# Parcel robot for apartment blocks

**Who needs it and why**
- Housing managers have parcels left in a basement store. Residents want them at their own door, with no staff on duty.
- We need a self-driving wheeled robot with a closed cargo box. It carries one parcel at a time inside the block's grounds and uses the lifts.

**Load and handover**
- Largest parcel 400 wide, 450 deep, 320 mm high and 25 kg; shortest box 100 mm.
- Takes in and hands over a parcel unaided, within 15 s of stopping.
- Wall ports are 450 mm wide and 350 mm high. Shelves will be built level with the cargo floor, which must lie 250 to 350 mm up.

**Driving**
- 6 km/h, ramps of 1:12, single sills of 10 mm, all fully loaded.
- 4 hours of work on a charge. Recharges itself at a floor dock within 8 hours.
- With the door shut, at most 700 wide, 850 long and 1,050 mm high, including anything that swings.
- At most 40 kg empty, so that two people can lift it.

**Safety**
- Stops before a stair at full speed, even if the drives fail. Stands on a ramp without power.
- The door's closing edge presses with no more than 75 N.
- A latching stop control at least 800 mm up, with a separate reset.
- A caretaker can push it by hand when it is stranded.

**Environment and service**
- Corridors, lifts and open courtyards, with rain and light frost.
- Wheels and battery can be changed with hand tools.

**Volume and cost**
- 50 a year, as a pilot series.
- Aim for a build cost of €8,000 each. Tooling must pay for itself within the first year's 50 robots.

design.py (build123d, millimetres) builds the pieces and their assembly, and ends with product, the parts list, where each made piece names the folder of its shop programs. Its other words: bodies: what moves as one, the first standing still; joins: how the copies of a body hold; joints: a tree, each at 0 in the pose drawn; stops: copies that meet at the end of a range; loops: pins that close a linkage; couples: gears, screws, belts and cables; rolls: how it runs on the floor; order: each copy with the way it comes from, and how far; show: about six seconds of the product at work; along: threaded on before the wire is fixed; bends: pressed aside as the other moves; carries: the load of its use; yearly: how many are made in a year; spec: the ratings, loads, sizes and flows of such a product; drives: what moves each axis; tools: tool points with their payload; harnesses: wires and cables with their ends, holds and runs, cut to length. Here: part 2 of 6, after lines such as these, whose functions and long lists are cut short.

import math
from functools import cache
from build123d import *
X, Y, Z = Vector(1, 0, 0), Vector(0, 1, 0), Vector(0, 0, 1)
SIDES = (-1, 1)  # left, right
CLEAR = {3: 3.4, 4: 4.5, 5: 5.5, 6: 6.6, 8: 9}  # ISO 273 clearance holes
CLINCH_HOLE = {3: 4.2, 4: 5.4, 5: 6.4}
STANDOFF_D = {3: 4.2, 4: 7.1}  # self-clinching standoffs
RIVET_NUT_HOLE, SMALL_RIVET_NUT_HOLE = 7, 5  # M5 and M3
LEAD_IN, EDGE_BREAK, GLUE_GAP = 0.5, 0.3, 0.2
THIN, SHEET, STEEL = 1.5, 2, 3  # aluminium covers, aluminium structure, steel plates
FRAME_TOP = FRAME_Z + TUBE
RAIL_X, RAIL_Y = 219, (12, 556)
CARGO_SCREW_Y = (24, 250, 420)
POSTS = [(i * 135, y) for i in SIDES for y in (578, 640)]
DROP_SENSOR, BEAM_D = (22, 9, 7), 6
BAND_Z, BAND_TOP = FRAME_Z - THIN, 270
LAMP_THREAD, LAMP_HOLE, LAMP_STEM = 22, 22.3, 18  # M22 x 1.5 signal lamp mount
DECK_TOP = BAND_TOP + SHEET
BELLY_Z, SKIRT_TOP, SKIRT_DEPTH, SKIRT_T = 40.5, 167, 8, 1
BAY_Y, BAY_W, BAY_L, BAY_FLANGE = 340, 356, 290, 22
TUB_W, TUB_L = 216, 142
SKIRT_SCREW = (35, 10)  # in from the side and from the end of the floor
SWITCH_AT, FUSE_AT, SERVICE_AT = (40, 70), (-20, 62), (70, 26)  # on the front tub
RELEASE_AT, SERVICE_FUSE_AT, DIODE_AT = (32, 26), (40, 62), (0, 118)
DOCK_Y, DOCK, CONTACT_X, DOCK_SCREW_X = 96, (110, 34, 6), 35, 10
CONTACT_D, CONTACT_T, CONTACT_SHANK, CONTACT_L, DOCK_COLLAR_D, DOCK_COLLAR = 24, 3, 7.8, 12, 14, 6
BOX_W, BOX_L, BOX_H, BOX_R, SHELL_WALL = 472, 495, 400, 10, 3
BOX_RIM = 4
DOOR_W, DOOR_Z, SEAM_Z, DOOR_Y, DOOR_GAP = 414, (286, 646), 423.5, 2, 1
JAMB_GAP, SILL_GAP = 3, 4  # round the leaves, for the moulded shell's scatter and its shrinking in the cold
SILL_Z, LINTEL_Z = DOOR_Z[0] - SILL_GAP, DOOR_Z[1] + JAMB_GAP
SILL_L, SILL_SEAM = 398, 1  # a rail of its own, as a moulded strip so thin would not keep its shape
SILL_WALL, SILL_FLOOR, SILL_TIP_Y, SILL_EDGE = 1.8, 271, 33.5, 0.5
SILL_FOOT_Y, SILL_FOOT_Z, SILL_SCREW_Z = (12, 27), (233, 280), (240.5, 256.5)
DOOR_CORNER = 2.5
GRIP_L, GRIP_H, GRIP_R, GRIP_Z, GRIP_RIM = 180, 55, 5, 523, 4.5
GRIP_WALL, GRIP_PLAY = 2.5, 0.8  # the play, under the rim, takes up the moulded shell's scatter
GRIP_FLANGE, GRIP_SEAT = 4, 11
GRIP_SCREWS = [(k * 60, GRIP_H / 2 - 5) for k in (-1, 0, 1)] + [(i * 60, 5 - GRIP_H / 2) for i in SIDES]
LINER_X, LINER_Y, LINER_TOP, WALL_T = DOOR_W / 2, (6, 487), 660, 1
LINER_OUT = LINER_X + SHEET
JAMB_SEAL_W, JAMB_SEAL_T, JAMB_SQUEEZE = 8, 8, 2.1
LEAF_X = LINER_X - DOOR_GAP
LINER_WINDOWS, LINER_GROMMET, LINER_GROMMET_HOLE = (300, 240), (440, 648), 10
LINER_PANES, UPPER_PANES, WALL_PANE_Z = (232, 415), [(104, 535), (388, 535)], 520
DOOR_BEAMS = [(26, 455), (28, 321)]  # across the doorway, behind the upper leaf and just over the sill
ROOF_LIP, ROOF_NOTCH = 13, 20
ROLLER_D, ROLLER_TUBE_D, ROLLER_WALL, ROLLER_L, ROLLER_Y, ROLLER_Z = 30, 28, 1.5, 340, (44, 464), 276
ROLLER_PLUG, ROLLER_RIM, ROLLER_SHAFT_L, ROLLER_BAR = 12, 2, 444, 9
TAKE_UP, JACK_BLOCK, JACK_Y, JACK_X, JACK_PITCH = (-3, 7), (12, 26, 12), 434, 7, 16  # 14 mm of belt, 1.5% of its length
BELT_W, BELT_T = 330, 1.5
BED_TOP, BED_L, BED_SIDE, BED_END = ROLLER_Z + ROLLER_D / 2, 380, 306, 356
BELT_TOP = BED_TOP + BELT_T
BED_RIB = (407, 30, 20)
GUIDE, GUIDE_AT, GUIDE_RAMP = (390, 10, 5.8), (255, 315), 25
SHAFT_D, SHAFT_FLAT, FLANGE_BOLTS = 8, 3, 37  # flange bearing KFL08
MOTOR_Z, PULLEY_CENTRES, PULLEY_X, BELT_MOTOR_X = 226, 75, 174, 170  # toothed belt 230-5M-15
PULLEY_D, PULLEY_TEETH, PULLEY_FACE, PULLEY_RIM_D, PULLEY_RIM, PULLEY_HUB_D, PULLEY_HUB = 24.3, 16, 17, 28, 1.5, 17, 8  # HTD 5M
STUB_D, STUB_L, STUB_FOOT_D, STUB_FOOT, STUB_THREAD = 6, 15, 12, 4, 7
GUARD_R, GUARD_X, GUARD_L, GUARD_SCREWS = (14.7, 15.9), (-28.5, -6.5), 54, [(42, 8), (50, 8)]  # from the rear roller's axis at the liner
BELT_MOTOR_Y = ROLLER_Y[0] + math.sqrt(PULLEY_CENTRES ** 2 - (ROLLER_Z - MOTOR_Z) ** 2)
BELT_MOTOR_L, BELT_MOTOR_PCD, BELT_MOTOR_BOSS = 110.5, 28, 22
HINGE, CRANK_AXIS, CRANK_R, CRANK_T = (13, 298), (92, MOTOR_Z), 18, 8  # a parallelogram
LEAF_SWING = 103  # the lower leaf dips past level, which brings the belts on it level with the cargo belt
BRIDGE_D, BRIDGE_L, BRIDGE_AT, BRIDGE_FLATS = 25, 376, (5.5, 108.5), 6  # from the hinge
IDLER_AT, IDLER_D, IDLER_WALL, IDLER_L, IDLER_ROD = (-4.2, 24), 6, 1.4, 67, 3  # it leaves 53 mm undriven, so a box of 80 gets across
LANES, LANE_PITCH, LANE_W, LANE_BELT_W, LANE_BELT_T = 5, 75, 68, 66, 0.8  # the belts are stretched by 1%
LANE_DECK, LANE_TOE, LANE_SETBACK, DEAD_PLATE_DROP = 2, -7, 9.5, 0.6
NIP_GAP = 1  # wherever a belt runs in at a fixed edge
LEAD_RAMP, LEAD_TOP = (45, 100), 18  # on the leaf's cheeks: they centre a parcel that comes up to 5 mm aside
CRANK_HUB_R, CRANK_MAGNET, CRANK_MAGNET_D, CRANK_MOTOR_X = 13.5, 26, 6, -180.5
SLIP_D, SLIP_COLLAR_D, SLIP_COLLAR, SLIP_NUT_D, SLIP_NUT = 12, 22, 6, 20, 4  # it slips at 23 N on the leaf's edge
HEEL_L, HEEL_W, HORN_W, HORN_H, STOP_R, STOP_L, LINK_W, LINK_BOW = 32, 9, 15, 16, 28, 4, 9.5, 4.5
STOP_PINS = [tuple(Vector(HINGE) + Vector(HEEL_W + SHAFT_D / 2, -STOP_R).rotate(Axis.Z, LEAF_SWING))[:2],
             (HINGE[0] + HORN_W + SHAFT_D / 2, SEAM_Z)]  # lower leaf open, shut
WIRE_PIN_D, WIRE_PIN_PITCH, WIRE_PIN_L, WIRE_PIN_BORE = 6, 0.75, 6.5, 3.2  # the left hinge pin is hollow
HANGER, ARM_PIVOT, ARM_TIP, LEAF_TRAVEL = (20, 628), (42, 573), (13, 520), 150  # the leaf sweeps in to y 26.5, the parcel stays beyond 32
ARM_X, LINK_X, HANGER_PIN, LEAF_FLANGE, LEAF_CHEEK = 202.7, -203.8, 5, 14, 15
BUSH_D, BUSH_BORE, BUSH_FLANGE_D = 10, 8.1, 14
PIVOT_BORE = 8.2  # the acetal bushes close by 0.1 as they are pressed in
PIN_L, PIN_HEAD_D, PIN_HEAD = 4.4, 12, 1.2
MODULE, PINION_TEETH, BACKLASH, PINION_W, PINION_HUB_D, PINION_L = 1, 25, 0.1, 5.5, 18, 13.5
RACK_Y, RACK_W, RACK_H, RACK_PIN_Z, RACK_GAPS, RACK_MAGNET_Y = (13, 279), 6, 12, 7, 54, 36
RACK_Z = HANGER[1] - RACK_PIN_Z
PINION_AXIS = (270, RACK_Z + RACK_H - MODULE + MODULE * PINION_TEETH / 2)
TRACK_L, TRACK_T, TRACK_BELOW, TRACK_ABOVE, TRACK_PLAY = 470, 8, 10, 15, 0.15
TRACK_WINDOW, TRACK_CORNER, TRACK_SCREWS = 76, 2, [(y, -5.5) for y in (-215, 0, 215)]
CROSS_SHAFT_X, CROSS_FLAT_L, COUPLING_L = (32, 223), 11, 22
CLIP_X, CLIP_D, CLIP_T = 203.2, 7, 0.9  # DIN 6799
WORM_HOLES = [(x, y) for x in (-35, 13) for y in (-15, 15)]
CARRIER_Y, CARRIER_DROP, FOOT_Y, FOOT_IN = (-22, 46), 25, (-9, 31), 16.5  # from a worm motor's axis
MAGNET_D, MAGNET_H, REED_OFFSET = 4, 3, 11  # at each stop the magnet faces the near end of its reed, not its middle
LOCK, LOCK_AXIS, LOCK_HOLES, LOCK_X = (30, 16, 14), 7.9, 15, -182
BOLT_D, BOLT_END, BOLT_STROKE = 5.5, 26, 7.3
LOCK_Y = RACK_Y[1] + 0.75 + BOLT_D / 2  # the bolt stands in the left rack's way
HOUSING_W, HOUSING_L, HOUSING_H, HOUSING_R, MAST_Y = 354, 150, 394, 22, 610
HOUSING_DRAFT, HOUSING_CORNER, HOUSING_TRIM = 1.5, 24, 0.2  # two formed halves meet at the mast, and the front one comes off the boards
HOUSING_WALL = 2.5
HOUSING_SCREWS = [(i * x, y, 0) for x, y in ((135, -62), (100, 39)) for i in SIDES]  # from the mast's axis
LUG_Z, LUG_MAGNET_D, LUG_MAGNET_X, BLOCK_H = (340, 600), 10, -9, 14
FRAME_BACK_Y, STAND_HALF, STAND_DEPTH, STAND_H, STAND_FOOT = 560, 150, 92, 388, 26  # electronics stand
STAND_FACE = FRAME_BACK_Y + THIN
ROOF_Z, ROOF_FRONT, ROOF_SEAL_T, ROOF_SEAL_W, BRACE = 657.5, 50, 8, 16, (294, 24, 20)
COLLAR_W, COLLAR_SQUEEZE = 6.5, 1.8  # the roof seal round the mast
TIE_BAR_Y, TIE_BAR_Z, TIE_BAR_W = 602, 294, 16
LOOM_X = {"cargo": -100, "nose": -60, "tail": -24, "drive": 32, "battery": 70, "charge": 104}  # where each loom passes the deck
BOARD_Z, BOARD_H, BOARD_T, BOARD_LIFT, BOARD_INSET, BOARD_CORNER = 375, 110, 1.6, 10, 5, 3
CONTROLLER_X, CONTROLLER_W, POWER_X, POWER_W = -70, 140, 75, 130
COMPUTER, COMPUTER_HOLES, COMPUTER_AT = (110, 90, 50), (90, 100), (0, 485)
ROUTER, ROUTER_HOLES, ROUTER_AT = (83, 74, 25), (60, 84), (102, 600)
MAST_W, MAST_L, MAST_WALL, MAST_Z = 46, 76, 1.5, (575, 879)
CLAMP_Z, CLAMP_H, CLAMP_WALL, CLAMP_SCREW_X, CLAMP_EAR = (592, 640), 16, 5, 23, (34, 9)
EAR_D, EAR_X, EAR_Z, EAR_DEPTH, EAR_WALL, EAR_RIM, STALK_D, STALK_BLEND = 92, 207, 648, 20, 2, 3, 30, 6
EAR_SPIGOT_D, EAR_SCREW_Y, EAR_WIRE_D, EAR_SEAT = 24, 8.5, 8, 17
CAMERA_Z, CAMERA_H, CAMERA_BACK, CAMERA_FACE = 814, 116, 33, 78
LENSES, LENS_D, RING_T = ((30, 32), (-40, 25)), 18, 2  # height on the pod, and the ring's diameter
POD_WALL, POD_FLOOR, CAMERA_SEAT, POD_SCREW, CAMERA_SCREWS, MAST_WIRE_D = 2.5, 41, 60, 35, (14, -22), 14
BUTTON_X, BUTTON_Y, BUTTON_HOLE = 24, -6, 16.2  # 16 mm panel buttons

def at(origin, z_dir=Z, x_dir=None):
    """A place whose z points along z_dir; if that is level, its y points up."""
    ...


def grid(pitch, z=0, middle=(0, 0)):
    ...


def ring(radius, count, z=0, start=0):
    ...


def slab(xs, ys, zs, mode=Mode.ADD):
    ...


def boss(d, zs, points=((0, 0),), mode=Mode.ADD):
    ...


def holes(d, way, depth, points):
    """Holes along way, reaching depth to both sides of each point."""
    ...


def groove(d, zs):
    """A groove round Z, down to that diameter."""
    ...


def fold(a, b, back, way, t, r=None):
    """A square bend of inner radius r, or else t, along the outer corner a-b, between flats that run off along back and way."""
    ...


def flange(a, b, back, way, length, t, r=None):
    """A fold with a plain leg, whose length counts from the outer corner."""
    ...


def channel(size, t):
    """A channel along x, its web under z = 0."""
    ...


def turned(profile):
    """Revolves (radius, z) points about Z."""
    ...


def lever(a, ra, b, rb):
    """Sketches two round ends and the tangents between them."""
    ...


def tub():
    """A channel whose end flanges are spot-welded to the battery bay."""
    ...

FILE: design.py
def make_front_tub():
    with BuildPart() as front:
        tub()
        holes(LAMP_HOLE, X, THIN, [(TUB_W / 2, *SWITCH_AT)])
        holes(BUTTON_HOLE, X, THIN, [(TUB_W / 2, *p) for p in (SERVICE_AT, RELEASE_AT)])
        holes(CLEAR[4], Z, THIN, [FUSE_AT, SERVICE_FUSE_AT, DIODE_AT])
        holes(DOCK_COLLAR_D + 0.5, Z, THIN, [(i * CONTACT_X, DOCK_Y) for i in SIDES])
        holes(2.4, Z, THIN, [(i * DOCK_SCREW_X, DOCK_Y) for i in SIDES])
    return front.part


def skirt(width):
    """A dark lid over the open end of a channel of that width."""
    half, h, bend = width / 2 + 0.3 + SKIRT_T, SKIRT_TOP - BELLY_Z, 2 * SKIRT_T
    reach = SKIRT_DEPTH + SKIRT_SCREW[1]
    slab((bend - half, half - bend), (bend, h), (-SKIRT_T, 0))
    flange((2 * bend - half, 0, 0), (half - 2 * bend, 0, 0), Y, -Z, reach + 8, SKIRT_T)
    for i in SIDES:
        flange((i * half, bend + 1, 0), (i * half, h, 0), -X * i, -Z, SKIRT_DEPTH + 3, SKIRT_T)
    holes(CLEAR[4], Y, SKIRT_T, [(i * (width / 2 - SKIRT_SCREW[0]), 0, -reach) for i in SIDES])


def make_side_cover():
    with BuildPart() as cover:
        skirt(BAY_L)
    return cover.part


def make_end_cover():
    with BuildPart() as cover:
        skirt(TUB_W)
    return cover.part


def make_dock_block():
    seats = [(i * CONTACT_X, 0) for i in SIDES]
    with BuildPart() as block:
        with BuildSketch():
            RectangleRounded(*DOCK[:2], 8)
        extrude(amount=-DOCK[2])
        chamfer(block.faces().sort_by(Axis.Z)[0].edges(), 4)  # ramp for the dock's springs
        boss(DOCK_COLLAR_D, (0, DOCK_COLLAR), seats)
        holes(CONTACT_SHANK + 0.4, Z, CONTACT_L, seats)
        holes(1.7, Z, DOCK[2], [(i * DOCK_SCREW_X, 0) for i in SIDES])
    return block.part


CONTACT_TOP = CONTACT_L + 0.5  # proud of the block, so that the screw clamps metal on metal
CONTACT = [(CONTACT_SHANK / 2 - LEAD_IN, CONTACT_TOP), (CONTACT_SHANK / 2, CONTACT_TOP - LEAD_IN), (CONTACT_SHANK / 2, 0), (CONTACT_D / 2, 0)]
CONTACT_FACE = [(CONTACT_D / 2 - 4, -CONTACT_T), (CONTACT_D / 2, -1)]
CONTACT_THREAD = 10


def make_charge_contact():
    with BuildPart() as contact:
        turned([(0, CONTACT_TOP), *CONTACT, *CONTACT_FACE[::-1], (0, -CONTACT_T)])
        holes(4, Z, CONTACT_THREAD, [(0, 0, CONTACT_TOP)])
    return contact.part


# ---- Cargo box

@cache
def box_body(inset=0):
    with BuildPart() as body:
        slab((inset - BOX_W / 2, BOX_W / 2 - inset), (inset, BOX_L - inset), (inset, BOX_H - inset))
        fillet(body.edges(), BOX_R - inset)
    return body.part


def box_openings():
    """Door, underside and the two hand holes, each on its face of the shell."""
    with BuildSketch(at((0, 0, (SILL_Z + LINTEL_Z) / 2 - BAND_TOP), -Y)) as door:
        RectangleRounded(2 * (LEAF_X + JAMB_GAP), LINTEL_Z - SILL_Z, DOOR_CORNER)
        with Locations((0, (SILL_Z - LINTEL_Z) / 2)):
            RectangleRounded(SILL_L + 2 * SILL_SEAM, 3 * BOX_R, DOOR_CORNER)
    with BuildSketch(at((0, BOX_L / 2, 0), -Z)) as underside:
        RectangleRounded(BOX_W - 2 * BOX_RIM, BOX_L - 2 * BOX_RIM, BOX_R - BOX_RIM)
    room = GRIP_WALL + GRIP_PLAY
    with BuildSketch(*[at((i * BOX_W / 2, BOX_L / 2, GRIP_Z - BAND_TOP), X * i) for i in SIDES]) as hands:
        RectangleRounded(GRIP_L + 2 * room, GRIP_H + 2 * room, GRIP_R + room)
    return [door.sketch.face(), underside.sketch.face(), *hands.sketch.faces().sort_by(Axis.X)]


def make_cargo_shell():
    with BuildPart() as shell:
        add(box_body())
        add(box_body(SHELL_WALL), mode=Mode.SUBTRACT)
        for opening in box_openings():
            extrude(opening, -BOX_R - 2, mode=Mode.SUBTRACT)
    return shell.part


def sill_section():
    """A trough. Its outer wall goes on from the shell's round edge; its inner wall rises between the cargo belt and the swing of the lower leaf."""
    roller, belt_r, top = (ROLLER_Y[0], ROLLER_Z), ROLLER_D / 2 + BELT_T + NIP_GAP, BELT_TOP - DEAD_PLATE_DROP
    with BuildSketch() as section:
        for inset, mode in ((0, Mode.ADD), (SILL_WALL, Mode.SUBTRACT)):
            with BuildSketch(mode=mode):
                with Locations((inset, BAND_TOP + inset)):
                    RectangleRounded(BOX_L, BOX_H, BOX_R - inset, align=Align.MIN)
                with Locations((0, SILL_FLOOR + inset)):
                    Rectangle(SILL_TIP_Y, SILL_Z - SILL_FLOOR, align=Align.MIN, mode=Mode.INTERSECT)
        with Locations(roller):
            Circle(belt_r + SILL_WALL)
        with Locations((SILL_TIP_Y, top)):
            Rectangle(4, 4, align=Align.MAX)
        with Locations(roller):
            Circle(belt_r, mode=Mode.SUBTRACT)
        with Locations((0, SILL_FLOOR)):
            Rectangle(SILL_TIP_Y, top - SILL_FLOOR, align=Align.MIN, mode=Mode.INTERSECT)
        fillet([v for v in section.vertices() if (v.X, round(v.Y)) != (0, BAND_TOP + BOX_R)], SILL_EDGE)
    return section.sketch


def make_sill():
    """The door's sill, and the nip bar of the cargo belt; y and z are those of the robot."""
    with BuildPart() as sill:
        extrude(Plane.YZ * sill_section(), SILL_L / 2, both=True)
    return sill.part


SILL_SCREWS = [(sum(SILL_FOOT_Y) / 2, z) for z in SILL_SCREW_Z]


def make_sill_foot():
    """Welded on an end of the sill. Its standoffs reach the liner below the swing of the leaf's heel."""
    with BuildPart() as foot:
        slab(SILL_FOOT_Y, SILL_FOOT_Z, (0, SHEET))
        fillet(foot.edges().filter_by(Axis.Z), 2)
        holes(STANDOFF_D[4], Z, SHEET, SILL_SCREWS)
    return foot.part


def make_grip():
    """Lines a hand hole, and locks the shell to the liner."""
    depth = BOX_W / 2 - LINER_OUT
    with BuildPart() as grip:
        with BuildSketch():
            RectangleRounded(GRIP_L + 2 * GRIP_WALL, GRIP_H + 2 * GRIP_WALL, GRIP_R + GRIP_WALL)
        extrude(amount=depth)
        with BuildSketch(Plane.XY.offset(depth)):  # the rim holds the moulded wall flat and hides its routed edge
            RectangleRounded(GRIP_L + 2 * GRIP_RIM, GRIP_H + 2 * GRIP_RIM, GRIP_R + GRIP_RIM)
        extrude(amount=1.2)
        with BuildSketch():
            RectangleRounded(GRIP_L, GRIP_H, GRIP_R)
        extrude(amount=2 * depth, mode=Mode.SUBTRACT)
        slab((-GRIP_L / 2, GRIP_L / 2), (GRIP_H / 2 - GRIP_SEAT, GRIP_H / 2), (0, GRIP_FLANGE))
        with BuildSketch(), Locations(*GRIP_SCREWS[3:]):
            RectangleRounded(18, GRIP_SEAT + 3, 2)
        extrude(amount=GRIP_FLANGE)
        holes(CLEAR[4], Z, GRIP_FLANGE, GRIP_SCREWS)
    return grip.part


JAMB_SEAL_Z = HINGE[1] + 10


def make_jamb_seal():
    with BuildPart() as seal:
        slab((-JAMB_SEAL_W / 2, JAMB_SEAL_W / 2), (0, LINTEL_Z - JAMB_SEAL_Z), (0, JAMB_SEAL_T))
    return seal.part


def make_shell_spacer():
    """Bonded to the liner, it centres the shell as it is lowered, and then backs its flat side."""
    reach = BOX_W / 2 - BOX_RIM - LINER_OUT - 0.2
    with BuildPart() as spacer:
        slab((-10, 10), (-15, 15), (0, 2))
        with BuildSketch(Plane.YZ):
            Polygon((-15, 2), (15, 2), (-7, reach), (-15, reach), align=None)
        extrude(amount=2.5, both=True)
    return spacer.part


def flange_bolts(y):
    return [(y, ROLLER_Z + i * FLANGE_BOLTS / 2) for i in SIDES]


TRACK_STANDOFFS = [(BOX_L / 2 + y, RACK_Z + z) for y, z in TRACK_SCREWS]
GUARD_SEATS = [(ROLLER_Y[0] + y, ROLLER_Z + z) for y, z in GUARD_SCREWS]
JACK_SEATS = [(JACK_Y, ROLLER_Z + i * JACK_PITCH / 2) for i in SIDES]
GRIP_NUTS = [(BOX_L / 2 + y, GRIP_Z + z) for y, z in GRIP_SCREWS]


@cache
def liner_side():
    """Its inner face lies on x = 0; y and z are those of the robot."""
    low = FRAME_TOP + 2 * SHEET
    with BuildPart() as side:
        with BuildSketch(Plane.YZ) as plate:
            with Locations((LINER_Y[0], low)):
                Rectangle(LINER_Y[1] - LINER_Y[0], LINER_TOP - low, align=Align.MIN)
            fillet(plate.vertices().group_by(Axis.Y)[-1], 6)
            Rectangle(RAIL_Y[0], BAND_TOP + 2, align=Align.MIN, mode=Mode.SUBTRACT)  # clears the bumper
            for edge, y in zip(LINER_Y, ROLLER_Y):  # the rollers slide in from the ends
                with Locations((edge, ROLLER_Z)):
                    SlotCenterToCenter(2 * abs(y - edge) + 8, SHAFT_D + 2, mode=Mode.SUBTRACT)
            with Locations(*[(y + sum(TAKE_UP) / 2, z) for y, z in flange_bolts(ROLLER_Y[1])]):  # belt tension
                SlotCenterToCenter(TAKE_UP[1] - TAKE_UP[0], CLEAR[4], mode=Mode.SUBTRACT)
            with Locations((HANGER[0] + LEAF_TRAVEL / 2, HANGER[1])):  # its ends stop the upper leaf
                SlotOverall(LEAF_TRAVEL + HANGER_PIN, HANGER_PIN + 1, mode=Mode.SUBTRACT)
            with Locations(LINER_WINDOWS), GridLocations(96, 0, 3, 1):
                RectangleRounded(76, 44, 12, mode=Mode.SUBTRACT)
            with Locations(LINER_PANES), GridLocations(108, 0, 3, 1):
                RectangleRounded(90, 124, 16, mode=Mode.SUBTRACT)
            with Locations(*UPPER_PANES):
                RectangleRounded(72, 84, 16, mode=Mode.SUBTRACT)
            for d, points in ((4, flange_bolts(ROLLER_Y[0])), (4.2, [ARM_PIVOT, *STOP_PINS]), (BUSH_D, [PINION_AXIS]), (CLEAR[3], GUARD_SEATS),
                              (STANDOFF_D[3], TRACK_STANDOFFS), (CLINCH_HOLE[4], GRIP_NUTS), (CLEAR[4], JACK_SEATS + SILL_SCREWS)):
                with Locations(*points):
                    Circle(d / 2, mode=Mode.SUBTRACT)
        extrude(amount=SHEET)
        flange((0, RAIL_Y[0], FRAME_TOP), (0, LINER_Y[1], FRAME_TOP), Z, X, RAIL_X + 9 - LINER_X, SHEET)
        holes(CLEAR[5], Z, SHEET, [(RAIL_X - LINER_X, y, FRAME_TOP) for y in CARGO_SCREW_Y])
    return side.part


def make_liner_right():
    with BuildPart() as side:
        add(liner_side())
        holes(4.2, X, SHEET, [(0, *HINGE)])
        with BuildSketch(Plane.YZ), Locations((BELT_MOTOR_Y, MOTOR_Z)):  # the pulley's stub follows the motor
            SlotCenterToCenter(4, CLEAR[4])
        extrude(amount=SHEET, mode=Mode.SUBTRACT)
    return side.part


BOLT_Z = PINION_AXIS[1] - CARRIER_DROP + LOCK_AXIS


def make_liner_left():
    with BuildPart() as side:
        mirror(liner_side(), Plane.YZ)
        holes(LINER_GROMMET_HOLE, X, SHEET, [(0, *LINER_GROMMET)])
        holes(WIRE_PIN_D + 0.1, X, SHEET, [(0, *HINGE)])
        holes(BEAM_D, X, SHEET, [(0, *p) for p in DOOR_BEAMS])
        holes(BOLT_D + 1, X, SHEET, [(0, LOCK_Y, BOLT_Z)])
    return side.part


def make_bed():
    """The cargo belt slides on it."""
    bend = 2 * THIN
    with BuildPart() as bed:
        with BuildSketch():
            Rectangle(2 * (LINER_X - bend), BED_SIDE)
            Rectangle(BED_END, BED_L - 2 * bend)
            with GridLocations(52, BED_L / 2 + 6, 6, 2):
                SlotOverall(124, 28, rotation=90, mode=Mode.SUBTRACT)
        extrude(amount=-THIN)
        for i in SIDES:
            flange((i * LINER_X, -BED_SIDE / 2, 0), (i * LINER_X, BED_SIDE / 2, 0), -X * i, -Z, 22, THIN)
            flange((-BED_END / 2, i * BED_L / 2, 0), (BED_END / 2, i * BED_L / 2, 0), -Y * i, -Z, 22, THIN)
    return bed.part


def make_bed_rib():
    with BuildPart() as rib:
        channel(BED_RIB, THIN)
    return rib.part


@cache
def make_guard_right():
    """Keeps fingers from the toothed belt, beside the cargo belt."""
    (inner, outer), (near, far) = GUARD_R, GUARD_X
    with BuildPart() as guard:
        with BuildSketch(Plane.YZ.offset(near)):
            Circle(outer)
            Rectangle(2 * outer, outer, align=(Align.CENTER, Align.MAX), mode=Mode.SUBTRACT)
            Rectangle(GUARD_L, outer, align=Align.MIN)
        extrude(amount=far - near)
        with BuildSketch(Plane.YZ.offset(near + 2.5)):
            Circle(inner)
            Rectangle(GUARD_L, outer - 3, align=Align.MIN)
        extrude(amount=-near, mode=Mode.SUBTRACT)
        holes(PULLEY_HUB_D + 3, X, -near, [(0, 0, 0)])
        slab((near, 0), (GUARD_SCREWS[0][0] - 4, GUARD_L), (4, outer))
        holes(2.3, X, 9, [(0, *p) for p in GUARD_SCREWS])
    return guard.part


def make_guard_left():
    """Covers the lower leaf's crank."""
    with BuildPart() as guard:
        mirror(make_guard_right(), Plane.YZ)
    return guard.part


def make_side_guide():
    """Keeps the parcel clear of the door's arms and pivots."""
    half, thick = GUIDE[0] / 2, GUIDE[2]
    with BuildPart() as guide:
        with BuildSketch(Plane.XZ):
            Polygon((-half, 0), (half, 0), (half, 1.5), (half - GUIDE_RAMP, thick), (GUIDE_RAMP - half, thick), (-half, 1.5), align=None)
        extrude(amount=GUIDE[1] / 2, both=True)
    return guide.part


WALL_Z = ROLLER_Z + FLANGE_BOLTS / 2 + 6


def make_liner_wall():
    h = LINER_TOP - 8 - WALL_Z
    with BuildPart() as wall:
        slab((2 * WALL_T - LINER_X, LINER_X - 2 * WALL_T), (0, h), (-WALL_T, 0))
        for i in SIDES:
            flange((i * LINER_X, 0, 0), (i * LINER_X, h, 0), -X * i, -Z, 16, WALL_T)
        with BuildSketch(), Locations((0, WALL_PANE_Z - WALL_Z)), GridLocations(130, 0, 3, 1):
            RectangleRounded(110, 170, 16)
        extrude(amount=-WALL_T, mode=Mode.SUBTRACT)
    return wall.part


FOOT_X = (0, CRANK_MOTOR_X + FOOT_IN, BELT_MOTOR_X - FOOT_IN)  # upper leaf, lower leaf, belt


def carrier_floor(foot_x):
    """A floor across the liner for a worm motor, with a flange at each end to weld it by."""
    bend, (rear, front) = 2 * THIN, CARRIER_Y
    slab((bend - LINER_X, LINER_X - bend), (rear + bend, front - bend), (-THIN, 0))
    for i in SIDES:
        flange((i * LINER_X, rear + 2 * bend, -THIN), (i * LINER_X, front - 2 * bend, -THIN), -X * i, Z, 15, THIN)
    holes(CLEAR[4], Z, THIN, [(foot_x, y) for y in FOOT_Y])


def make_motor_carrier():
    """A shallow tray under the belt."""
    with BuildPart() as carrier:
        carrier_floor(FOOT_X[1])
        for i, y in zip(SIDES, CARRIER_Y):
            flange((16 - LINER_X, y, -THIN), (LINER_X - 16, y, -THIN), -Y * i, Z, 9, THIN)
        with BuildSketch(), Locations(*[(FOOT_X[2], y) for y in FOOT_Y]):  # tension of the toothed belt
            SlotCenterToCenter(4, CLEAR[4], rotation=90)
        extrude(amount=-THIN, mode=Mode.SUBTRACT)
    return carrier.part


def make_roof_beam():
    """A hat section on whose lips the roof lies, clear of the door drive inside. Its front web is notched for the motor and the lock's wires."""
    bend, half, (rear, front) = 2 * THIN, LINER_X - 3 * THIN, CARRIER_Y
    top = BAND_TOP + BOX_H - SHELL_WALL - PINION_AXIS[1] + CARRIER_DROP
    with BuildPart() as beam:
        carrier_floor(FOOT_X[0])
        for i, y in zip(SIDES, CARRIER_Y):
            flange((-half, y, -THIN), (half, y, -THIN), -Y * i, Z, 9, THIN)
        for i, y, xs in ((-1, rear, (-half, half)), (1, front, (LOCK_X + 25, -ROOF_NOTCH)), (1, front, (ROOF_NOTCH, half))):
            slab(xs, (y, y - i * THIN), (bend, top - bend))
            flange(*[(x, y - i * THIN, top) for x in xs], -Z, Y * i, ROOF_LIP, THIN)
        with BuildSketch(), Locations((0, sum(CARRIER_Y) / 2)), GridLocations(200, 0, 2, 1):
            RectangleRounded(110, 42, 12)
        extrude(amount=-THIN, mode=Mode.SUBTRACT)
        holes(CLEAR[3], Z, THIN, [(LOCK_X + i * LOCK_HOLES / 2, LOCK_Y - PINION_AXIS[0]) for i in SIDES])
        holes(BOLT_D + 1.5, X, THIN, [(-LINER_X, LOCK_Y - PINION_AXIS[0], LOCK_AXIS)])
    return beam.part


JACK_TAPS = [(0, i * JACK_PITCH / 2, 0) for i in SIDES]


def make_jack_block():
    """Its screw pushes a front bearing along the slots, to tension and track the cargo belt."""
    with BuildPart() as block:
        Box(*JACK_BLOCK, align=(Align.CENTER, Align.CENTER, Align.MIN))
        holes(4, Z, JACK_BLOCK[2], JACK_TAPS)
        holes(5, X, JACK_BLOCK[0], [(0, 0, JACK_X)])
    return block.part


def motor_angle(feet):
    """An angle on a gear motor's face, with its foot under the gearbox."""
    xs = (min(feet) - 10, max(feet) + 10)
    slab(xs, (2 * SHEET - CARRIER_DROP, 20), (0, SHEET))
    flange((xs[0], -CARRIER_DROP, SHEET), (xs[1], -CARRIER_DROP, SHEET), Y, -Z, FOOT_IN + 11, SHEET)
    holes(CLINCH_HOLE[4], Y, SHEET, [(x, -CARRIER_DROP, -FOOT_IN) for x in feet])


def make_worm_bracket():
    with BuildPart() as bracket:
        motor_angle([-y for y in FOOT_Y])
        holes(14, Z, SHEET, [(0, 0)])
        holes(CLEAR[4], Z, SHEET, WORM_HOLES)
    return bracket.part


def make_belt_bracket():
    with BuildPart() as bracket:
        motor_angle([CRANK_AXIS[0] + y - BELT_MOTOR_Y for y in FOOT_Y])
        holes(BELT_MOTOR_BOSS + 0.2, Z, SHEET, [(0, 0)])
        holes(3.2, Z, SHEET, ring(BELT_MOTOR_PCD / 2, 4, start=45))
    return bracket.part


PULLEY_STUB = [(STUB_D / 2 - LEAD_IN, STUB_L), (STUB_D / 2 - 0.02, STUB_L - LEAD_IN), (STUB_D / 2 - 0.02, STUB_FOOT), (STUB_FOOT_D / 2, STUB_FOOT)]


def make_pulley_stub():
    """Takes the toothed belt's pull off the gear motor's shaft."""
    with BuildPart() as stub:
        turned([(0, STUB_L), *PULLEY_STUB, (STUB_FOOT_D / 2, 0), (0, 0)])
        holes(4, Z, STUB_THREAD, [(0, 0)])
    return stub.part


def make_roller_tube():
    with BuildPart() as tube:
        Cylinder(ROLLER_TUBE_D / 2, ROLLER_L)
        Hole(ROLLER_TUBE_D / 2 - ROLLER_WALL)
    return tube.part


PLUG_R, PLUG_BORE = ROLLER_TUBE_D / 2 - ROLLER_WALL - 0.05, SHAFT_D - 0.03  # bonded in the tube, pressed on the shaft
ROLLER_HUB = [(PLUG_R - LEAD_IN, -ROLLER_PLUG), (PLUG_R, LEAD_IN - ROLLER_PLUG), (PLUG_R, 0), (ROLLER_D / 2 + 1, 0), (ROLLER_D / 2 + 1, ROLLER_RIM)]
PLUG_MOUTH = [(PLUG_BORE / 2 + 0.3, -ROLLER_PLUG), (PLUG_BORE / 2, 0.3 - ROLLER_PLUG)]


def make_roller_hub():
    """Its rim keeps the belt on the roller."""
    with BuildPart() as hub:
        turned([*PLUG_MOUTH[::-1], *ROLLER_HUB, (PLUG_BORE / 2, ROLLER_RIM)])
    return hub.part


ROLLER_FLATS, ROLLER_SHOULDER = [(PULLEY_X - 1, PULLEY_X + PULLEY_HUB + 1)], ROLLER_L / 2 - ROLLER_PLUG
CROSS_SHAFT_L = CROSS_SHAFT_X[1] - CROSS_SHAFT_X[0]
CROSS_FLATS = [(-CROSS_SHAFT_L / 2, CROSS_FLAT_L - CROSS_SHAFT_L / 2), (CROSS_SHAFT_L / 2 - CROSS_FLAT_L, CROSS_SHAFT_L / 2)]
CLIP_GROOVE = [CLIP_X - sum(CROSS_SHAFT_X) / 2 + z for z in (0, CLIP_T + 0.1)]  # the clip keeps the bush in the liner


def shaft_flats(spans):
    for span in spans:
        slab((-SHAFT_D, SHAFT_D), (SHAFT_FLAT, SHAFT_D), span, Mode.SUBTRACT)


def make_roller_shaft():
    with BuildPart() as shaft:
        Cylinder(SHAFT_D / 2, ROLLER_SHAFT_L)
        chamfer(shaft.edges().filter_by(GeomType.CIRCLE), LEAD_IN)
        boss(ROLLER_BAR, (-ROLLER_SHOULDER, ROLLER_SHOULDER))  # the hubs are pressed up to its ends
        shaft_flats(ROLLER_FLATS)
    return shaft.part


# ---- Door

def make_cross_shaft():
    with BuildPart() as shaft:
        Cylinder(SHAFT_D / 2, CROSS_SHAFT_L)
        chamfer(shaft.edges().filter_by(GeomType.CIRCLE), LEAD_IN)
        groove(CLIP_D, CLIP_GROOVE)
        shaft_flats(CROSS_FLATS)
    return shaft.part


LOWER_SKIN, LOWER_EDGES = DOOR_Y - HINGE[0], (DOOR_Z[0] - HINGE[1], SEAM_Z - DOOR_GAP / 2 - HINGE[1])

def make_lower_leaf():
    """Its origin lies on the hinge. Open, the heels of its cheeks meet the stop pins; shut, their horns lie behind the upper leaf.
    The lip at its tip rises to the roller's axis, and keeps fingers out of the wedge under it."""
    skin, (low, top) = LOWER_SKIN, LOWER_EDGES
    root, horn = skin + 2 * SHEET, skin + LEAF_CHEEK + DOOR_GAP / 2
    with BuildPart() as leaf:
        slab((2 * SHEET - LEAF_X, LEAF_X - 2 * SHEET), (skin, skin + SHEET), (low, top - 2 * SHEET))
        with BuildSketch(Plane.YZ.offset(-LEAF_X), Plane.YZ.offset(LEAF_X - SHEET)) as cheek:
            Polygon((root, top), (root, low), (-2, -HEEL_L), (HEEL_W, -HEEL_L), (HEEL_W, top - 8), (HORN_W, top - 3),
                    (HORN_W, top + HORN_H), (horn, top + HORN_H), (horn, top), align=None)
            fillet(cheek.vertices().group_by(Axis.Y)[0] + cheek.vertices().group_by(Axis.Y)[-1], 3)
            lever((3, 0), 9.5, (CRANK_R, 0), 6)
            with Locations((BRIDGE_AT[0] - SHAFT_D / 2, BRIDGE_AT[1])):  # takes the roller's axle by its flats
                RectangleRounded(HORN_W, BRIDGE_FLATS + 0.2, 1, align=(Align.MIN, Align.CENTER), mode=Mode.SUBTRACT)
        extrude(amount=SHEET)
        for i in SIDES:
            fold((i * LEAF_X, skin, low), (i * LEAF_X, skin, top - 2 * SHEET), -X * i, Y, SHEET)
        flange((2 * SHEET + 1 - LEAF_X, skin, top), (LEAF_X - 2 * SHEET - 1, skin, top), -Z, Y, BRIDGE_AT[0] - skin, SHEET)
        holes(BUSH_D, X, LINER_X, [(0, 0, 0)])
        holes(STANDOFF_D[3], X, SHEET, [(-LEAF_X, CRANK_R, 0)])
    return leaf.part


def opened(point):
    """Where a place on the lower leaf lies, from the hinge, when the leaf is open."""
    return Vector(point).rotate(Axis.Z, LEAF_SWING)


def make_bridge_bed():
    """One lane of the leaf's conveyor, as it lies when open: a dead plate, a deck inside the belt, and two ribs that guide the belt and
    carry the idlers' rod. Its origin lies on the hinge."""
    roller, idler, skin = opened(BRIDGE_AT), opened(IDLER_AT), LOWER_SKIN + SHEET
    toe, top = opened((skin, LANE_TOE)), BELT_TOP - DEAD_PLATE_DROP - HINGE[1]
    lane, tip, deck = (-LANE_W / 2, LANE_W / 2), roller.X + LANE_SETBACK, top - LANE_BELT_T
    with BuildPart() as bed:
        with BuildSketch(Plane.YZ):
            Polygon(toe, (toe.X, top), (tip, top), roller, opened((skin, BRIDGE_AT[1] - LANE_SETBACK)), align=None)
        extrude(amount=(LANE_PITCH - GLUE_GAP) / 2, both=True)
        slab(lane, (roller.X, idler.X + IDLER_D / 2 + LANE_BELT_T + NIP_GAP), (roller.Y - BRIDGE_D, 0), Mode.SUBTRACT)
        slab(lane, (tip, idler.X - IDLER_D / 2 - NIP_GAP), (deck - LANE_DECK, deck))
        holes(BRIDGE_D + 2 * (LANE_BELT_T + NIP_GAP), X, LANE_PITCH, [(0, roller.X, roller.Y)])
        holes(IDLER_ROD + GLUE_GAP, X, LANE_PITCH, [(0, idler.X, idler.Y)])
    return bed.part


def make_bridge_idler():
    with BuildPart() as idler:
        Cylinder(IDLER_D / 2, IDLER_L)
        Hole(IDLER_D / 2 - IDLER_WALL)
    return idler.part


IDLER_ROD_L = LANES * LANE_PITCH


def make_idler_rod():
    with BuildPart() as rod:
        Cylinder(IDLER_ROD / 2, IDLER_ROD_L)
        chamfer(rod.edges().filter_by(GeomType.CIRCLE), LEAD_IN)
    return rod.part


CHEEK_X, GUIDE_X = LEAF_X - SHEET, LINER_X - GUIDE[2]


@cache
def make_ramp_right():
    """Bonded on a cheek of the lower leaf: it leads the parcel in past pins and arms, and keeps the roller's axle in its slot. Its origin lies on the hinge."""
    (full, tip), back, (axle_y, axle_z) = LEAD_RAMP, LOWER_SKIN + 2 * SHEET + 0.5, BRIDGE_AT
    with BuildPart() as ramp:
        with BuildSketch(Plane.YZ.offset(GUIDE_X)):
            Polygon((back, 10), (HEEL_W, 10), (LEAD_TOP, 20), (LEAD_TOP, tip), (back, tip), align=None)
        extrude(amount=LEAF_X - GUIDE_X)
        with BuildSketch(Plane.XZ):
            Polygon((GUIDE_X, full), (LEAF_X - 1, tip), (GUIDE_X, tip), align=None)
        extrude(amount=LEAD_TOP, both=True, mode=Mode.SUBTRACT)
        slab((CHEEK_X, LEAF_X), (back, HEEL_W + GLUE_GAP), (0, tip), Mode.SUBTRACT)
        with BuildSketch(Plane.YZ.offset(GUIDE_X)):  # lies below the parcel
            Polygon((back, full - 5), (2, full - 5), (15, tip - 5), (15, axle_z + 12), (back, axle_z + 12), align=None)
            SlotCenterPoint((back, axle_z), (axle_y, axle_z), SHAFT_D + 0.2, mode=Mode.SUBTRACT)
        extrude(amount=CHEEK_X - GUIDE_X)
    return ramp.part


def make_ramp_left():
    """The roller's two wires run in its groove to the hollow hinge pin."""
    with BuildPart() as ramp:
        mirror(make_ramp_right(), Plane.YZ)
        slab((-CHEEK_X, -GUIDE_X), (-5, 5), (-4, 10))
        with BuildSketch(Plane.YZ.offset(-CHEEK_X)):
            SlotCenterPoint(Vector(BRIDGE_AT) / 2, BRIDGE_AT, 4)
        extrude(amount=1.9, mode=Mode.SUBTRACT)
    return ramp.part


def make_upper_leaf():
    """Its origin lies on the two hanger pins."""
    skin, low, top = DOOR_Y - HANGER[0], SEAM_Z + DOOR_GAP / 2 - HANGER[1], LINTEL_Z - DOOR_GAP - HANGER[1]
    bend, tip = 2 * THIN, Vector(ARM_TIP) - Vector(HANGER)
    with BuildPart() as leaf:
        slab((bend - LEAF_X, LEAF_X - bend), (skin, skin + THIN), (low + bend, top - bend))
        with BuildSketch(Plane.YZ.offset(-LEAF_X), Plane.YZ.offset(LEAF_X - THIN)):
            with Locations((skin + bend, low + bend)):
                Rectangle(LEAF_CHEEK - bend, top - low - 2 * bend, align=Align.MIN)
            with Locations((skin + bend, tip.Y)):
                RectangleRounded(17, 20, 6, align=(Align.MIN, Align.CENTER))
            Circle(7)
        extrude(amount=THIN)
        for i, z in zip(SIDES, (low, top)):
            flange((7 - LEAF_X, skin, z), (LEAF_X - 7, skin, z), -Z * i, Y, LEAF_FLANGE, THIN)
            fold((i * LEAF_X, skin, low + bend), (i * LEAF_X, skin, top - bend), -X * i, Y, THIN)
        holes(HANGER_PIN + 0.2, X, LINER_X, [(0, 0, 0)])
        holes(STANDOFF_D[4], X, LINER_X, [(0, tip.X, tip.Y)])
    return leaf.part


def make_door_arm():
    tip = Vector(ARM_TIP) - Vector(ARM_PIVOT)
    with BuildPart() as arm:
        with BuildSketch():
            lever((0, 0), 9, tip, 7)
        extrude(amount=THIN)
        holes(BUSH_D, Z, THIN, [(0, 0)])
        holes(STANDOFF_D[4] + 0.2, Z, THIN, [tip])
    return arm.part


def make_door_link():
    """Bowed over the rear roller's shaft."""
    foot = Vector(CRANK_AXIS) - Vector(HINGE)
    with BuildLine() as bow:
        SagittaArc((0, 0), foot, LINK_BOW)
    with BuildPart() as link:
        with BuildSketch():
            SlotArc(bow.edge(), LINK_W)
        extrude(amount=THIN)
        holes(STANDOFF_D[3] + 0.2, Z, THIN, [(0, 0)])
        holes(4.2, Z, THIN, [foot])
    return link.part


def crank_blank():
    with BuildPart() as blank:
        with BuildSketch():
            lever((0, 0), CRANK_HUB_R, (0, -CRANK_MAGNET), 5.5)
        extrude(amount=-CRANK_T)
    return blank.part


def make_crank():
    """Clamped in the slip hub, whose nut lies in the counterbore."""
    with BuildPart() as crank:
        add(crank_blank())
        CounterBoreHole(SLIP_D / 2 + 0.05, SLIP_NUT_D / 2 + 0.5, SLIP_NUT, CRANK_T)
        holes(3, Z, CRANK_T, [(0, -CRANK_R)])
        holes(CRANK_MAGNET_D + 0.1, Z, CRANK_T, [(0, -CRANK_MAGNET)])
    return crank.part


PIVOT_PIN = [(SHAFT_D / 2 - 0.3, 0), (SHAFT_D / 2, -0.3), (SHAFT_D / 2, -PIN_L), (PIN_HEAD_D / 2, -PIN_L)]
PIN_CROWN = [(PIN_HEAD_D / 2 - 3, -PIN_L - PIN_HEAD), (PIN_HEAD_D / 2, -PIN_L - 0.3)]  # a flat cone, on which card does not catch
WIRE_PIN_END = CHEEK_X + 0.2 - LINER_X
WIRE_PIN = [(WIRE_PIN_D / 2 - LEAD_IN, WIRE_PIN_L), (WIRE_PIN_D / 2, WIRE_PIN_L - LEAD_IN), (WIRE_PIN_D / 2, 0), (SHAFT_D / 2, 0)]
WIRE_PIN_MOUTH = [(WIRE_PIN_BORE / 2 + 1.4, WIRE_PIN_END), (WIRE_PIN_BORE / 2, WIRE_PIN_END + 1.4)]
WIRE_PIN_EXIT = [(WIRE_PIN_BORE / 2, WIRE_PIN_L - LEAD_IN), (WIRE_PIN_BORE / 2 + LEAD_IN, WIRE_PIN_L)]
STOP_PIN = [(SHAFT_D / 2 - LEAD_IN, STOP_L), (SHAFT_D / 2, STOP_L - LEAD_IN), (SHAFT_D / 2, 0)]


def bush_profile(bore, seat, collar, tight):
    r = (BUSH_D + tight) / 2
    return [(bore / 2, seat), (r - 0.3, seat), (r, seat - 0.3), (r, 0), (BUSH_FLANGE_D / 2, 0), (BUSH_FLANGE_D / 2, -collar), (bore / 2, -collar)]


PIVOT_BUSH, HINGE_BUSH = bush_profile(PIVOT_BORE, THIN, 2.6, 0.08), bush_profile(BUSH_BORE, SHEET, 0.8, 0.04)


def make_pivot_pin():
    with BuildPart() as pin:
        turned([(2, 0), *PIVOT_PIN, *PIN_CROWN[::-1], (2, -PIN_L - PIN_HEAD)])
    return pin.part


def make_wire_pin():
    """Both mouths are countersunk and tumbled, for the two PTFE wires that twist in its bore."""
    with BuildPart() as pin:
        turned([*WIRE_PIN_EXIT, *WIRE_PIN, (SHAFT_D / 2, WIRE_PIN_END), *WIRE_PIN_MOUTH])
    return pin.part


def make_pivot_bush():
    with BuildPart() as bush:
        turned(PIVOT_BUSH)
    return bush.part


def make_hinge_bush():
    with BuildPart() as bush:
        turned(HINGE_BUSH)
    return bush.part


def make_stop_pin():
    with BuildPart() as pin:
        turned([(2, STOP_L), *STOP_PIN, (2, 0)])
    return pin.part


PINION_SCREW_Z = (PINION_W + PINION_L) / 2


def make_pinion():
    """One tooth points along -y, opposite the set screw."""
    pitch_r, pressure = MODULE * PINION_TEETH / 2, math.radians(20)
    base_r, root_r, tip_r = pitch_r * math.cos(pressure), pitch_r - 1.25 * MODULE, pitch_r + MODULE
    half = (math.pi * MODULE / 2 - BACKLASH) / 2 / pitch_r + math.tan(pressure) - pressure
    rolls = [math.sqrt((tip_r / base_r) ** 2 - 1) * k / 5 for k in range(6)]
    flank = [Vector(base_r * math.hypot(1, t), 0).rotate(Axis.Z, -math.degrees(half - t + math.atan(t))) for t in rolls]
    with BuildSketch() as tooth:
        with BuildLine():
            Line((0, 0), flank[0])
            Spline(*flank)
            mirror(about=Plane.XZ)
            ThreePointArc(flank[-1], (tip_r, 0), (flank[-1].X, -flank[-1].Y))
        make_face()
    with BuildPart() as pinion:
        with BuildSketch():
            Circle(root_r)
            with PolarLocations(0, PINION_TEETH, start_angle=-90):
                add(tooth.sketch)
        extrude(amount=PINION_W)
        boss(PINION_HUB_D, (PINION_W, PINION_L))
        chamfer(pinion.faces().sort_by(Axis.Z)[-1].edges(), LEAD_IN)
        Hole(SHAFT_D / 2)
        holes(4, Y, PINION_HUB_D / 2, [(0, PINION_HUB_D / 2, PINION_SCREW_Z)])
    return pinion.part


RACK_ENDS = [y - HANGER[0] for y in RACK_Y]
RACK_HOLES = [(0, HANGER_PIN - 0.05), (RACK_MAGNET_Y - HANGER[0], MAGNET_D - 0.05)]  # press fits
RACK_PITCH_LINE = RACK_H - MODULE - RACK_PIN_Z
RACK_TEETH = [PINION_AXIS[0] - HANGER[0] + (2 - k) * math.pi * MODULE for k in range(RACK_GAPS)]


def make_rack():
    """Its origin lies on the hanger pin."""
    width = lambda rise: math.pi * MODULE / 4 + BACKLASH / 2 + rise * math.tan(math.radians(20))
    deep = -1.25 * MODULE
    gaps = [(x + side * width(rise), RACK_PITCH_LINE + rise) for x in RACK_TEETH for side, rise in ((1, MODULE), (1, deep), (-1, deep), (-1, MODULE))]
    (rear, front), top = RACK_ENDS, RACK_H - RACK_PIN_Z
    with BuildPart() as rack:
        with BuildSketch():
            Polygon((rear, top), (rear, -RACK_PIN_Z), (front, -RACK_PIN_Z), (front, top), *gaps, align=None)
        extrude(amount=RACK_W / 2, both=True)
        for x, d in RACK_HOLES:
            holes(d, Z, RACK_W, [(x, 0)])
    return rack.part


def make_track():
    """A channel against the liner, open at the top where the pinion meshes."""
    with BuildPart() as track:
        slab((-TRACK_L / 2, TRACK_L / 2), (-TRACK_BELOW, TRACK_ABOVE), (0, TRACK_T))
        slab((-TRACK_L, TRACK_L), (-TRACK_PLAY, RACK_H + TRACK_PLAY), (0, RACK_W + 2 * TRACK_PLAY), Mode.SUBTRACT)
        with BuildSketch(), Locations((0, RACK_H - 1)):
            RectangleRounded(TRACK_WINDOW, RACK_H, TRACK_CORNER, align=(Align.CENTER, Align.MIN))
        extrude(amount=TRACK_T, mode=Mode.SUBTRACT)
        holes(CLEAR[4], Z, TRACK_T, TRACK_SCREWS)
    return track.part


# ---- Front housing, electronics and mast

def housing_body(inset=0, beyond=0):
    """Half of the housing as it is formed, before its foot is trimmed off: the seam lies on z = 0, and y points up from the deck."""
    grow = beyond * math.tan(math.radians(HOUSING_DRAFT)) - inset
    with BuildPart() as body:
        with BuildSketch(Plane.XY.offset(-beyond)), Locations((0, HOUSING_H / 2 - HOUSING_R)):
            RectangleRounded(HOUSING_W + 2 * grow, HOUSING_H + 2 * HOUSING_R + 2 * grow, HOUSING_CORNER + grow)
        extrude(amount=HOUSING_L / 2 - inset + beyond, taper=HOUSING_DRAFT)
        fillet(body.faces().sort_by(Axis.Z)[-1].edges(), HOUSING_R - inset)
    return body.part


def mast_section(grow=0, z=0):
    with BuildSketch(Plane.XY.offset(z)) as oval:
        SlotOverall(MAST_L + 2 * grow, MAST_W + 2 * grow, rotation=90)
    return oval.sketch


EAR_NOTCHES, EAR_NOTCH_D = [(i * HOUSING_W / 2, EAR_Z - DECK_TOP, 0) for i in SIDES], EAR_SPIGOT_D + 1


def mast_notch():
    with BuildSketch(Plane((0, HOUSING_H, 0), X, Y)) as oval:
        SlotOverall(MAST_L + 1.6, MAST_W + 1.6, rotation=90)
    return oval.sketch.face()


def make_housing_half():
    with BuildPart() as half:
        add(housing_body())
        add(housing_body(HOUSING_WALL, 1), mode=Mode.SUBTRACT)
        for edge in (Plane.ZX, Plane.XY):
            split(bisect_by=edge.offset(HOUSING_TRIM))
        extrude(mast_notch(), -HOUSING_R, mode=Mode.SUBTRACT)
        holes(EAR_NOTCH_D, X, HOUSING_R, EAR_NOTCHES)
    return half.part


def make_housing_lug():
    """Bonded inside a side wall. Its tongue lines up the other half, and its magnet draws the seam shut."""
    wall = lambda z: -GLUE_GAP / 2 - abs(z) * math.tan(math.radians(HOUSING_DRAFT))
    with BuildPart() as lug:
        with BuildSketch(Plane.XZ.offset(8)):
            Polygon((wall(0), 0), (wall(20), 20), (-3.5, 20), (-3.5, -10), (-2, -10), (wall(6) - GLUE_GAP, -6), align=None)
        extrude(amount=-32)
        slab((2 * LUG_MAGNET_X + 1, -2), (-8, 8), (0, 7))
        slab((2 * LUG_MAGNET_X, 0), (-9, 9), (-10, GLUE_GAP), Mode.SUBTRACT)
        holes(LUG_MAGNET_D + 0.2, Z, GLUE_GAP + MAGNET_H, [(LUG_MAGNET_X, 0)])
    return lug.part


BLOCK_REACH = [HOUSING_L / 2 - HOUSING_WALL - GLUE_GAP / 2 - abs(y) for _, y, _ in HOUSING_SCREWS[::2]]


def make_housing_block():
    """Bonded to the rear half by its side, to the front half by its end. Its origin lies on the screw."""
    near, far = BLOCK_REACH
    with BuildPart() as block:
        slab((-near, near), (-7, far), (0, BLOCK_H))
        holes(5, Z, 10, [(0, 0)])
    return block.part


def board_holes(width):
    return grid((width - 2 * BOARD_INSET, BOARD_H - 2 * BOARD_INSET))


BOARD_SEATS = [(x + dx, BOARD_Z + dz) for x, width in ((CONTROLLER_X, CONTROLLER_W), (POWER_X, POWER_W)) for dx, dz, _ in board_holes(width)]
UNIT_SCREWS = [p[:2] for p in grid(COMPUTER_HOLES, middle=COMPUTER_AT) + grid(ROUTER_HOLES, middle=ROUTER_AT)]
CLAMP_SCREWS = [(i * CLAMP_SCREW_X, z) for z in CLAMP_Z for i in SIDES]


def make_stand():
    """Carries boards, computer, router, mast and side lamps inside the housing."""
    bend, ear_y = 2 * THIN, MAST_Y - FRAME_BACK_Y
    with BuildPart() as stand:
        slab((bend - STAND_HALF, STAND_HALF - bend), (0, THIN), (bend, STAND_H))
        for i in SIDES:
            x = i * STAND_HALF
            flange((x, 0, bend), (x, 0, STAND_H), -X * i, Y, STAND_DEPTH, THIN)
            flange((x, 2 * bend, 0), (x, STAND_DEPTH, 0), Z, -X * i, STAND_FOOT, THIN)
            holes(EAR_WIRE_D, X, THIN, [(x, ear_y, EAR_Z - DECK_TOP)])
            holes(CLINCH_HOLE[3], X, THIN, [(x, ear_y + j * EAR_SCREW_Y, EAR_Z - DECK_TOP) for j in SIDES])
        with BuildSketch(Plane.YZ), Locations((STAND_DEPTH / 2, STAND_H / 2)), GridLocations(0, 160, 1, 2):
            RectangleRounded(46, 116, 12)
        extrude(amount=STAND_HALF, both=True, mode=Mode.SUBTRACT)
        with BuildSketch(Plane.XZ), Locations(*[(x, BOARD_Z - DECK_TOP) for x in (CONTROLLER_X, POWER_X)]):
            RectangleRounded(96, 76, 12)
        extrude(amount=-THIN, mode=Mode.SUBTRACT)
        with BuildSketch(Plane.XZ), Locations((COMPUTER_AT[0], COMPUTER_AT[1] + 8 - DECK_TOP)), GridLocations(170, 0, 2, 1):
            RectangleRounded(46, 100, 12)
        extrude(amount=-THIN, mode=Mode.SUBTRACT)
        holes(CLEAR[5], Z, THIN, [(x, y - FRAME_BACK_Y) for x, y in POSTS])
        holes(STANDOFF_D[3], Y, THIN, [(x, 0, z - DECK_TOP) for x, z in BOARD_SEATS])
        holes(CLINCH_HOLE[4], Y, THIN, [(x, 0, z - DECK_TOP) for x, z in UNIT_SCREWS])
        holes(CLEAR[4], Y, THIN, [(x, 0, z - DECK_TOP) for x, z in CLAMP_SCREWS])
    return stand.part


def make_stand_roof():
    """Steadies the mast, and keeps drips off the boards. Its origin lies on the mast's axis."""
    half, bend, back = STAND_HALF - THIN, 2 * THIN, STAND_FACE - MAST_Y
    with BuildPart() as roof:
        slab((bend - half, half - bend), (back, ROOF_FRONT - bend), (-THIN, 0))
        flange((8 - half, ROOF_FRONT, 0), (half - 8, ROOF_FRONT, 0), -Y, -Z, 8, THIN)
        for i in SIDES:
            for j in SIDES:
                flange((i * half, j * 18, 0), (i * half, j * 40, 0), -X * i, -Z, 16, THIN)
        extrude(mast_section(0.3), -THIN, mode=Mode.SUBTRACT)
    return roof.part


def make_roof_seal():
    """Closed-cell foam under the housing's seam and round the mast."""
    with BuildPart() as seal:
        slab((THIN + 1 - STAND_HALF, STAND_HALF - THIN - 1), (-ROOF_SEAL_W / 2, ROOF_SEAL_W / 2), (0, ROOF_SEAL_T))
        extrude(mast_section(COLLAR_W - COLLAR_SQUEEZE), ROOF_SEAL_T)
        extrude(mast_section(-COLLAR_SQUEEZE), ROOF_SEAL_T, mode=Mode.SUBTRACT)
    return seal.part


def make_mast_brace():
    """Behind the stand, at the mast's lower clamp."""
    with BuildPart() as brace:
        channel(BRACE, SHEET)
        holes(CLEAR[4], Z, SHEET, [(i * CLAMP_SCREW_X, 0) for i in SIDES])
    return brace.part


def make_tie_bar():
    """The looms are tied to it above the deck."""
    half = STAND_HALF - THIN
    with BuildPart() as bar:
        slab((2 * THIN - half, half - 2 * THIN), (-TIE_BAR_W / 2, TIE_BAR_W / 2), (-THIN, 0))
        for i in SIDES:
            flange((i * half, -TIE_BAR_W / 2, 0), (i * half, TIE_BAR_W / 2, 0), -X * i, -Z, 24, THIN)
        with BuildSketch(), Locations(*[(5 * i - x, 0) for x in LOOM_X.values() for i in SIDES]):
            SlotOverall(9, 3.5, rotation=90)
        extrude(amount=-THIN, mode=Mode.SUBTRACT)
    return bar.part


def bare_board(width):
    with BuildSketch() as outline:
        RectangleRounded(width, BOARD_H, BOARD_CORNER)
    extrude(outline.sketch, BOARD_T)
    holes(3.2, Z, BOARD_T, board_holes(width))


def make_controller_board():
    with BuildPart() as board:
        bare_board(CONTROLLER_W)
    return board.part


def make_power_board():
    with BuildPart() as board:
        bare_board(POWER_W)
    return board.part


MAST_H, CAMERA_ON_MAST = MAST_Z[1] - MAST_Z[0], CAMERA_Z - MAST_Z[0]


def make_mast():
    with BuildPart() as mast:
        extrude(mast_section(), MAST_H)
        extrude(mast_section(-MAST_WALL), MAST_H, mode=Mode.SUBTRACT)
        holes(MAST_WIRE_D, Y, MAST_L, [(0, 0, CAMERA_ON_MAST)])
        holes(SMALL_RIVET_NUT_HOLE, Y, MAST_L, [(0, 0, CAMERA_ON_MAST + i * POD_SCREW) for i in SIDES])
    return mast.part


def make_mast_clamp():
    """A slit collar."""
    back, zs = STAND_FACE - MAST_Y, (-CLAMP_H / 2, CLAMP_H / 2)
    with BuildPart() as clamp:
        extrude(mast_section(CLAMP_WALL), CLAMP_H / 2, both=True)
        slab((-MAST_W / 2 - CLAMP_WALL, MAST_W / 2 + CLAMP_WALL), (back, 0), zs)
        slab((0, CLAMP_EAR[0] + 6), (-CLAMP_EAR[1], CLAMP_EAR[1]), zs)
        extrude(mast_section(), CLAMP_H, both=True, mode=Mode.SUBTRACT)
        slab((0, MAST_L), (-1, 1), zs, Mode.SUBTRACT)
        holes(CLEAR[4], Y, CLAMP_EAR[1], [(CLAMP_EAR[0], 0, 0)])
        holes(3.3, Y, 14, [(i * CLAMP_SCREW_X, back, 0) for i in SIDES])
    return clamp.part


def pod_section(inset, z):
    with BuildSketch(Plane.XY.offset(z)) as oval:
        SlotOverall(CAMERA_H - 2 * inset, MAST_W - 2 * inset, rotation=90)
    return oval.sketch


def make_camera_pod():
    """Its origin lies on the mast's axis, and it looks along z."""
    with BuildPart() as pod:
        extrude(pod_section(0, CAMERA_BACK), CAMERA_FACE - CAMERA_BACK)
        extrude(pod_section(POD_WALL, POD_FLOOR), CAMERA_FACE, mode=Mode.SUBTRACT)
        extrude(pod_section(1, CAMERA_FACE), -SHEET, mode=Mode.SUBTRACT)
        holes(MAST_W, Y, CAMERA_H, [(0, 0, (MAST_L - MAST_W) / 2)])  # saddle
        boss(6, (POD_FLOOR, CAMERA_SEAT), [(0, y) for y in CAMERA_SCREWS])
        holes(1.7, Z, 7, [(0, y, CAMERA_SEAT) for y in CAMERA_SCREWS])
        holes(CLEAR[3], Z, POD_FLOOR, [(0, i * POD_SCREW) for i in SIDES])
        boss(MAST_WIRE_D - 0.4, (MAST_L / 2 - MAST_WALL - 2, POD_FLOOR))  # lines the hole in the mast
        holes(MAST_WIRE_D - 3, Z, POD_FLOOR, [(0, 0)])
    return pod.part


def make_lens_panel():
    with BuildPart() as panel:
        extrude(pod_section(1.2, 0), SHEET)
        holes(LENS_D, Z, SHEET, [(0, y) for y, _ in LENSES])
    return panel.part
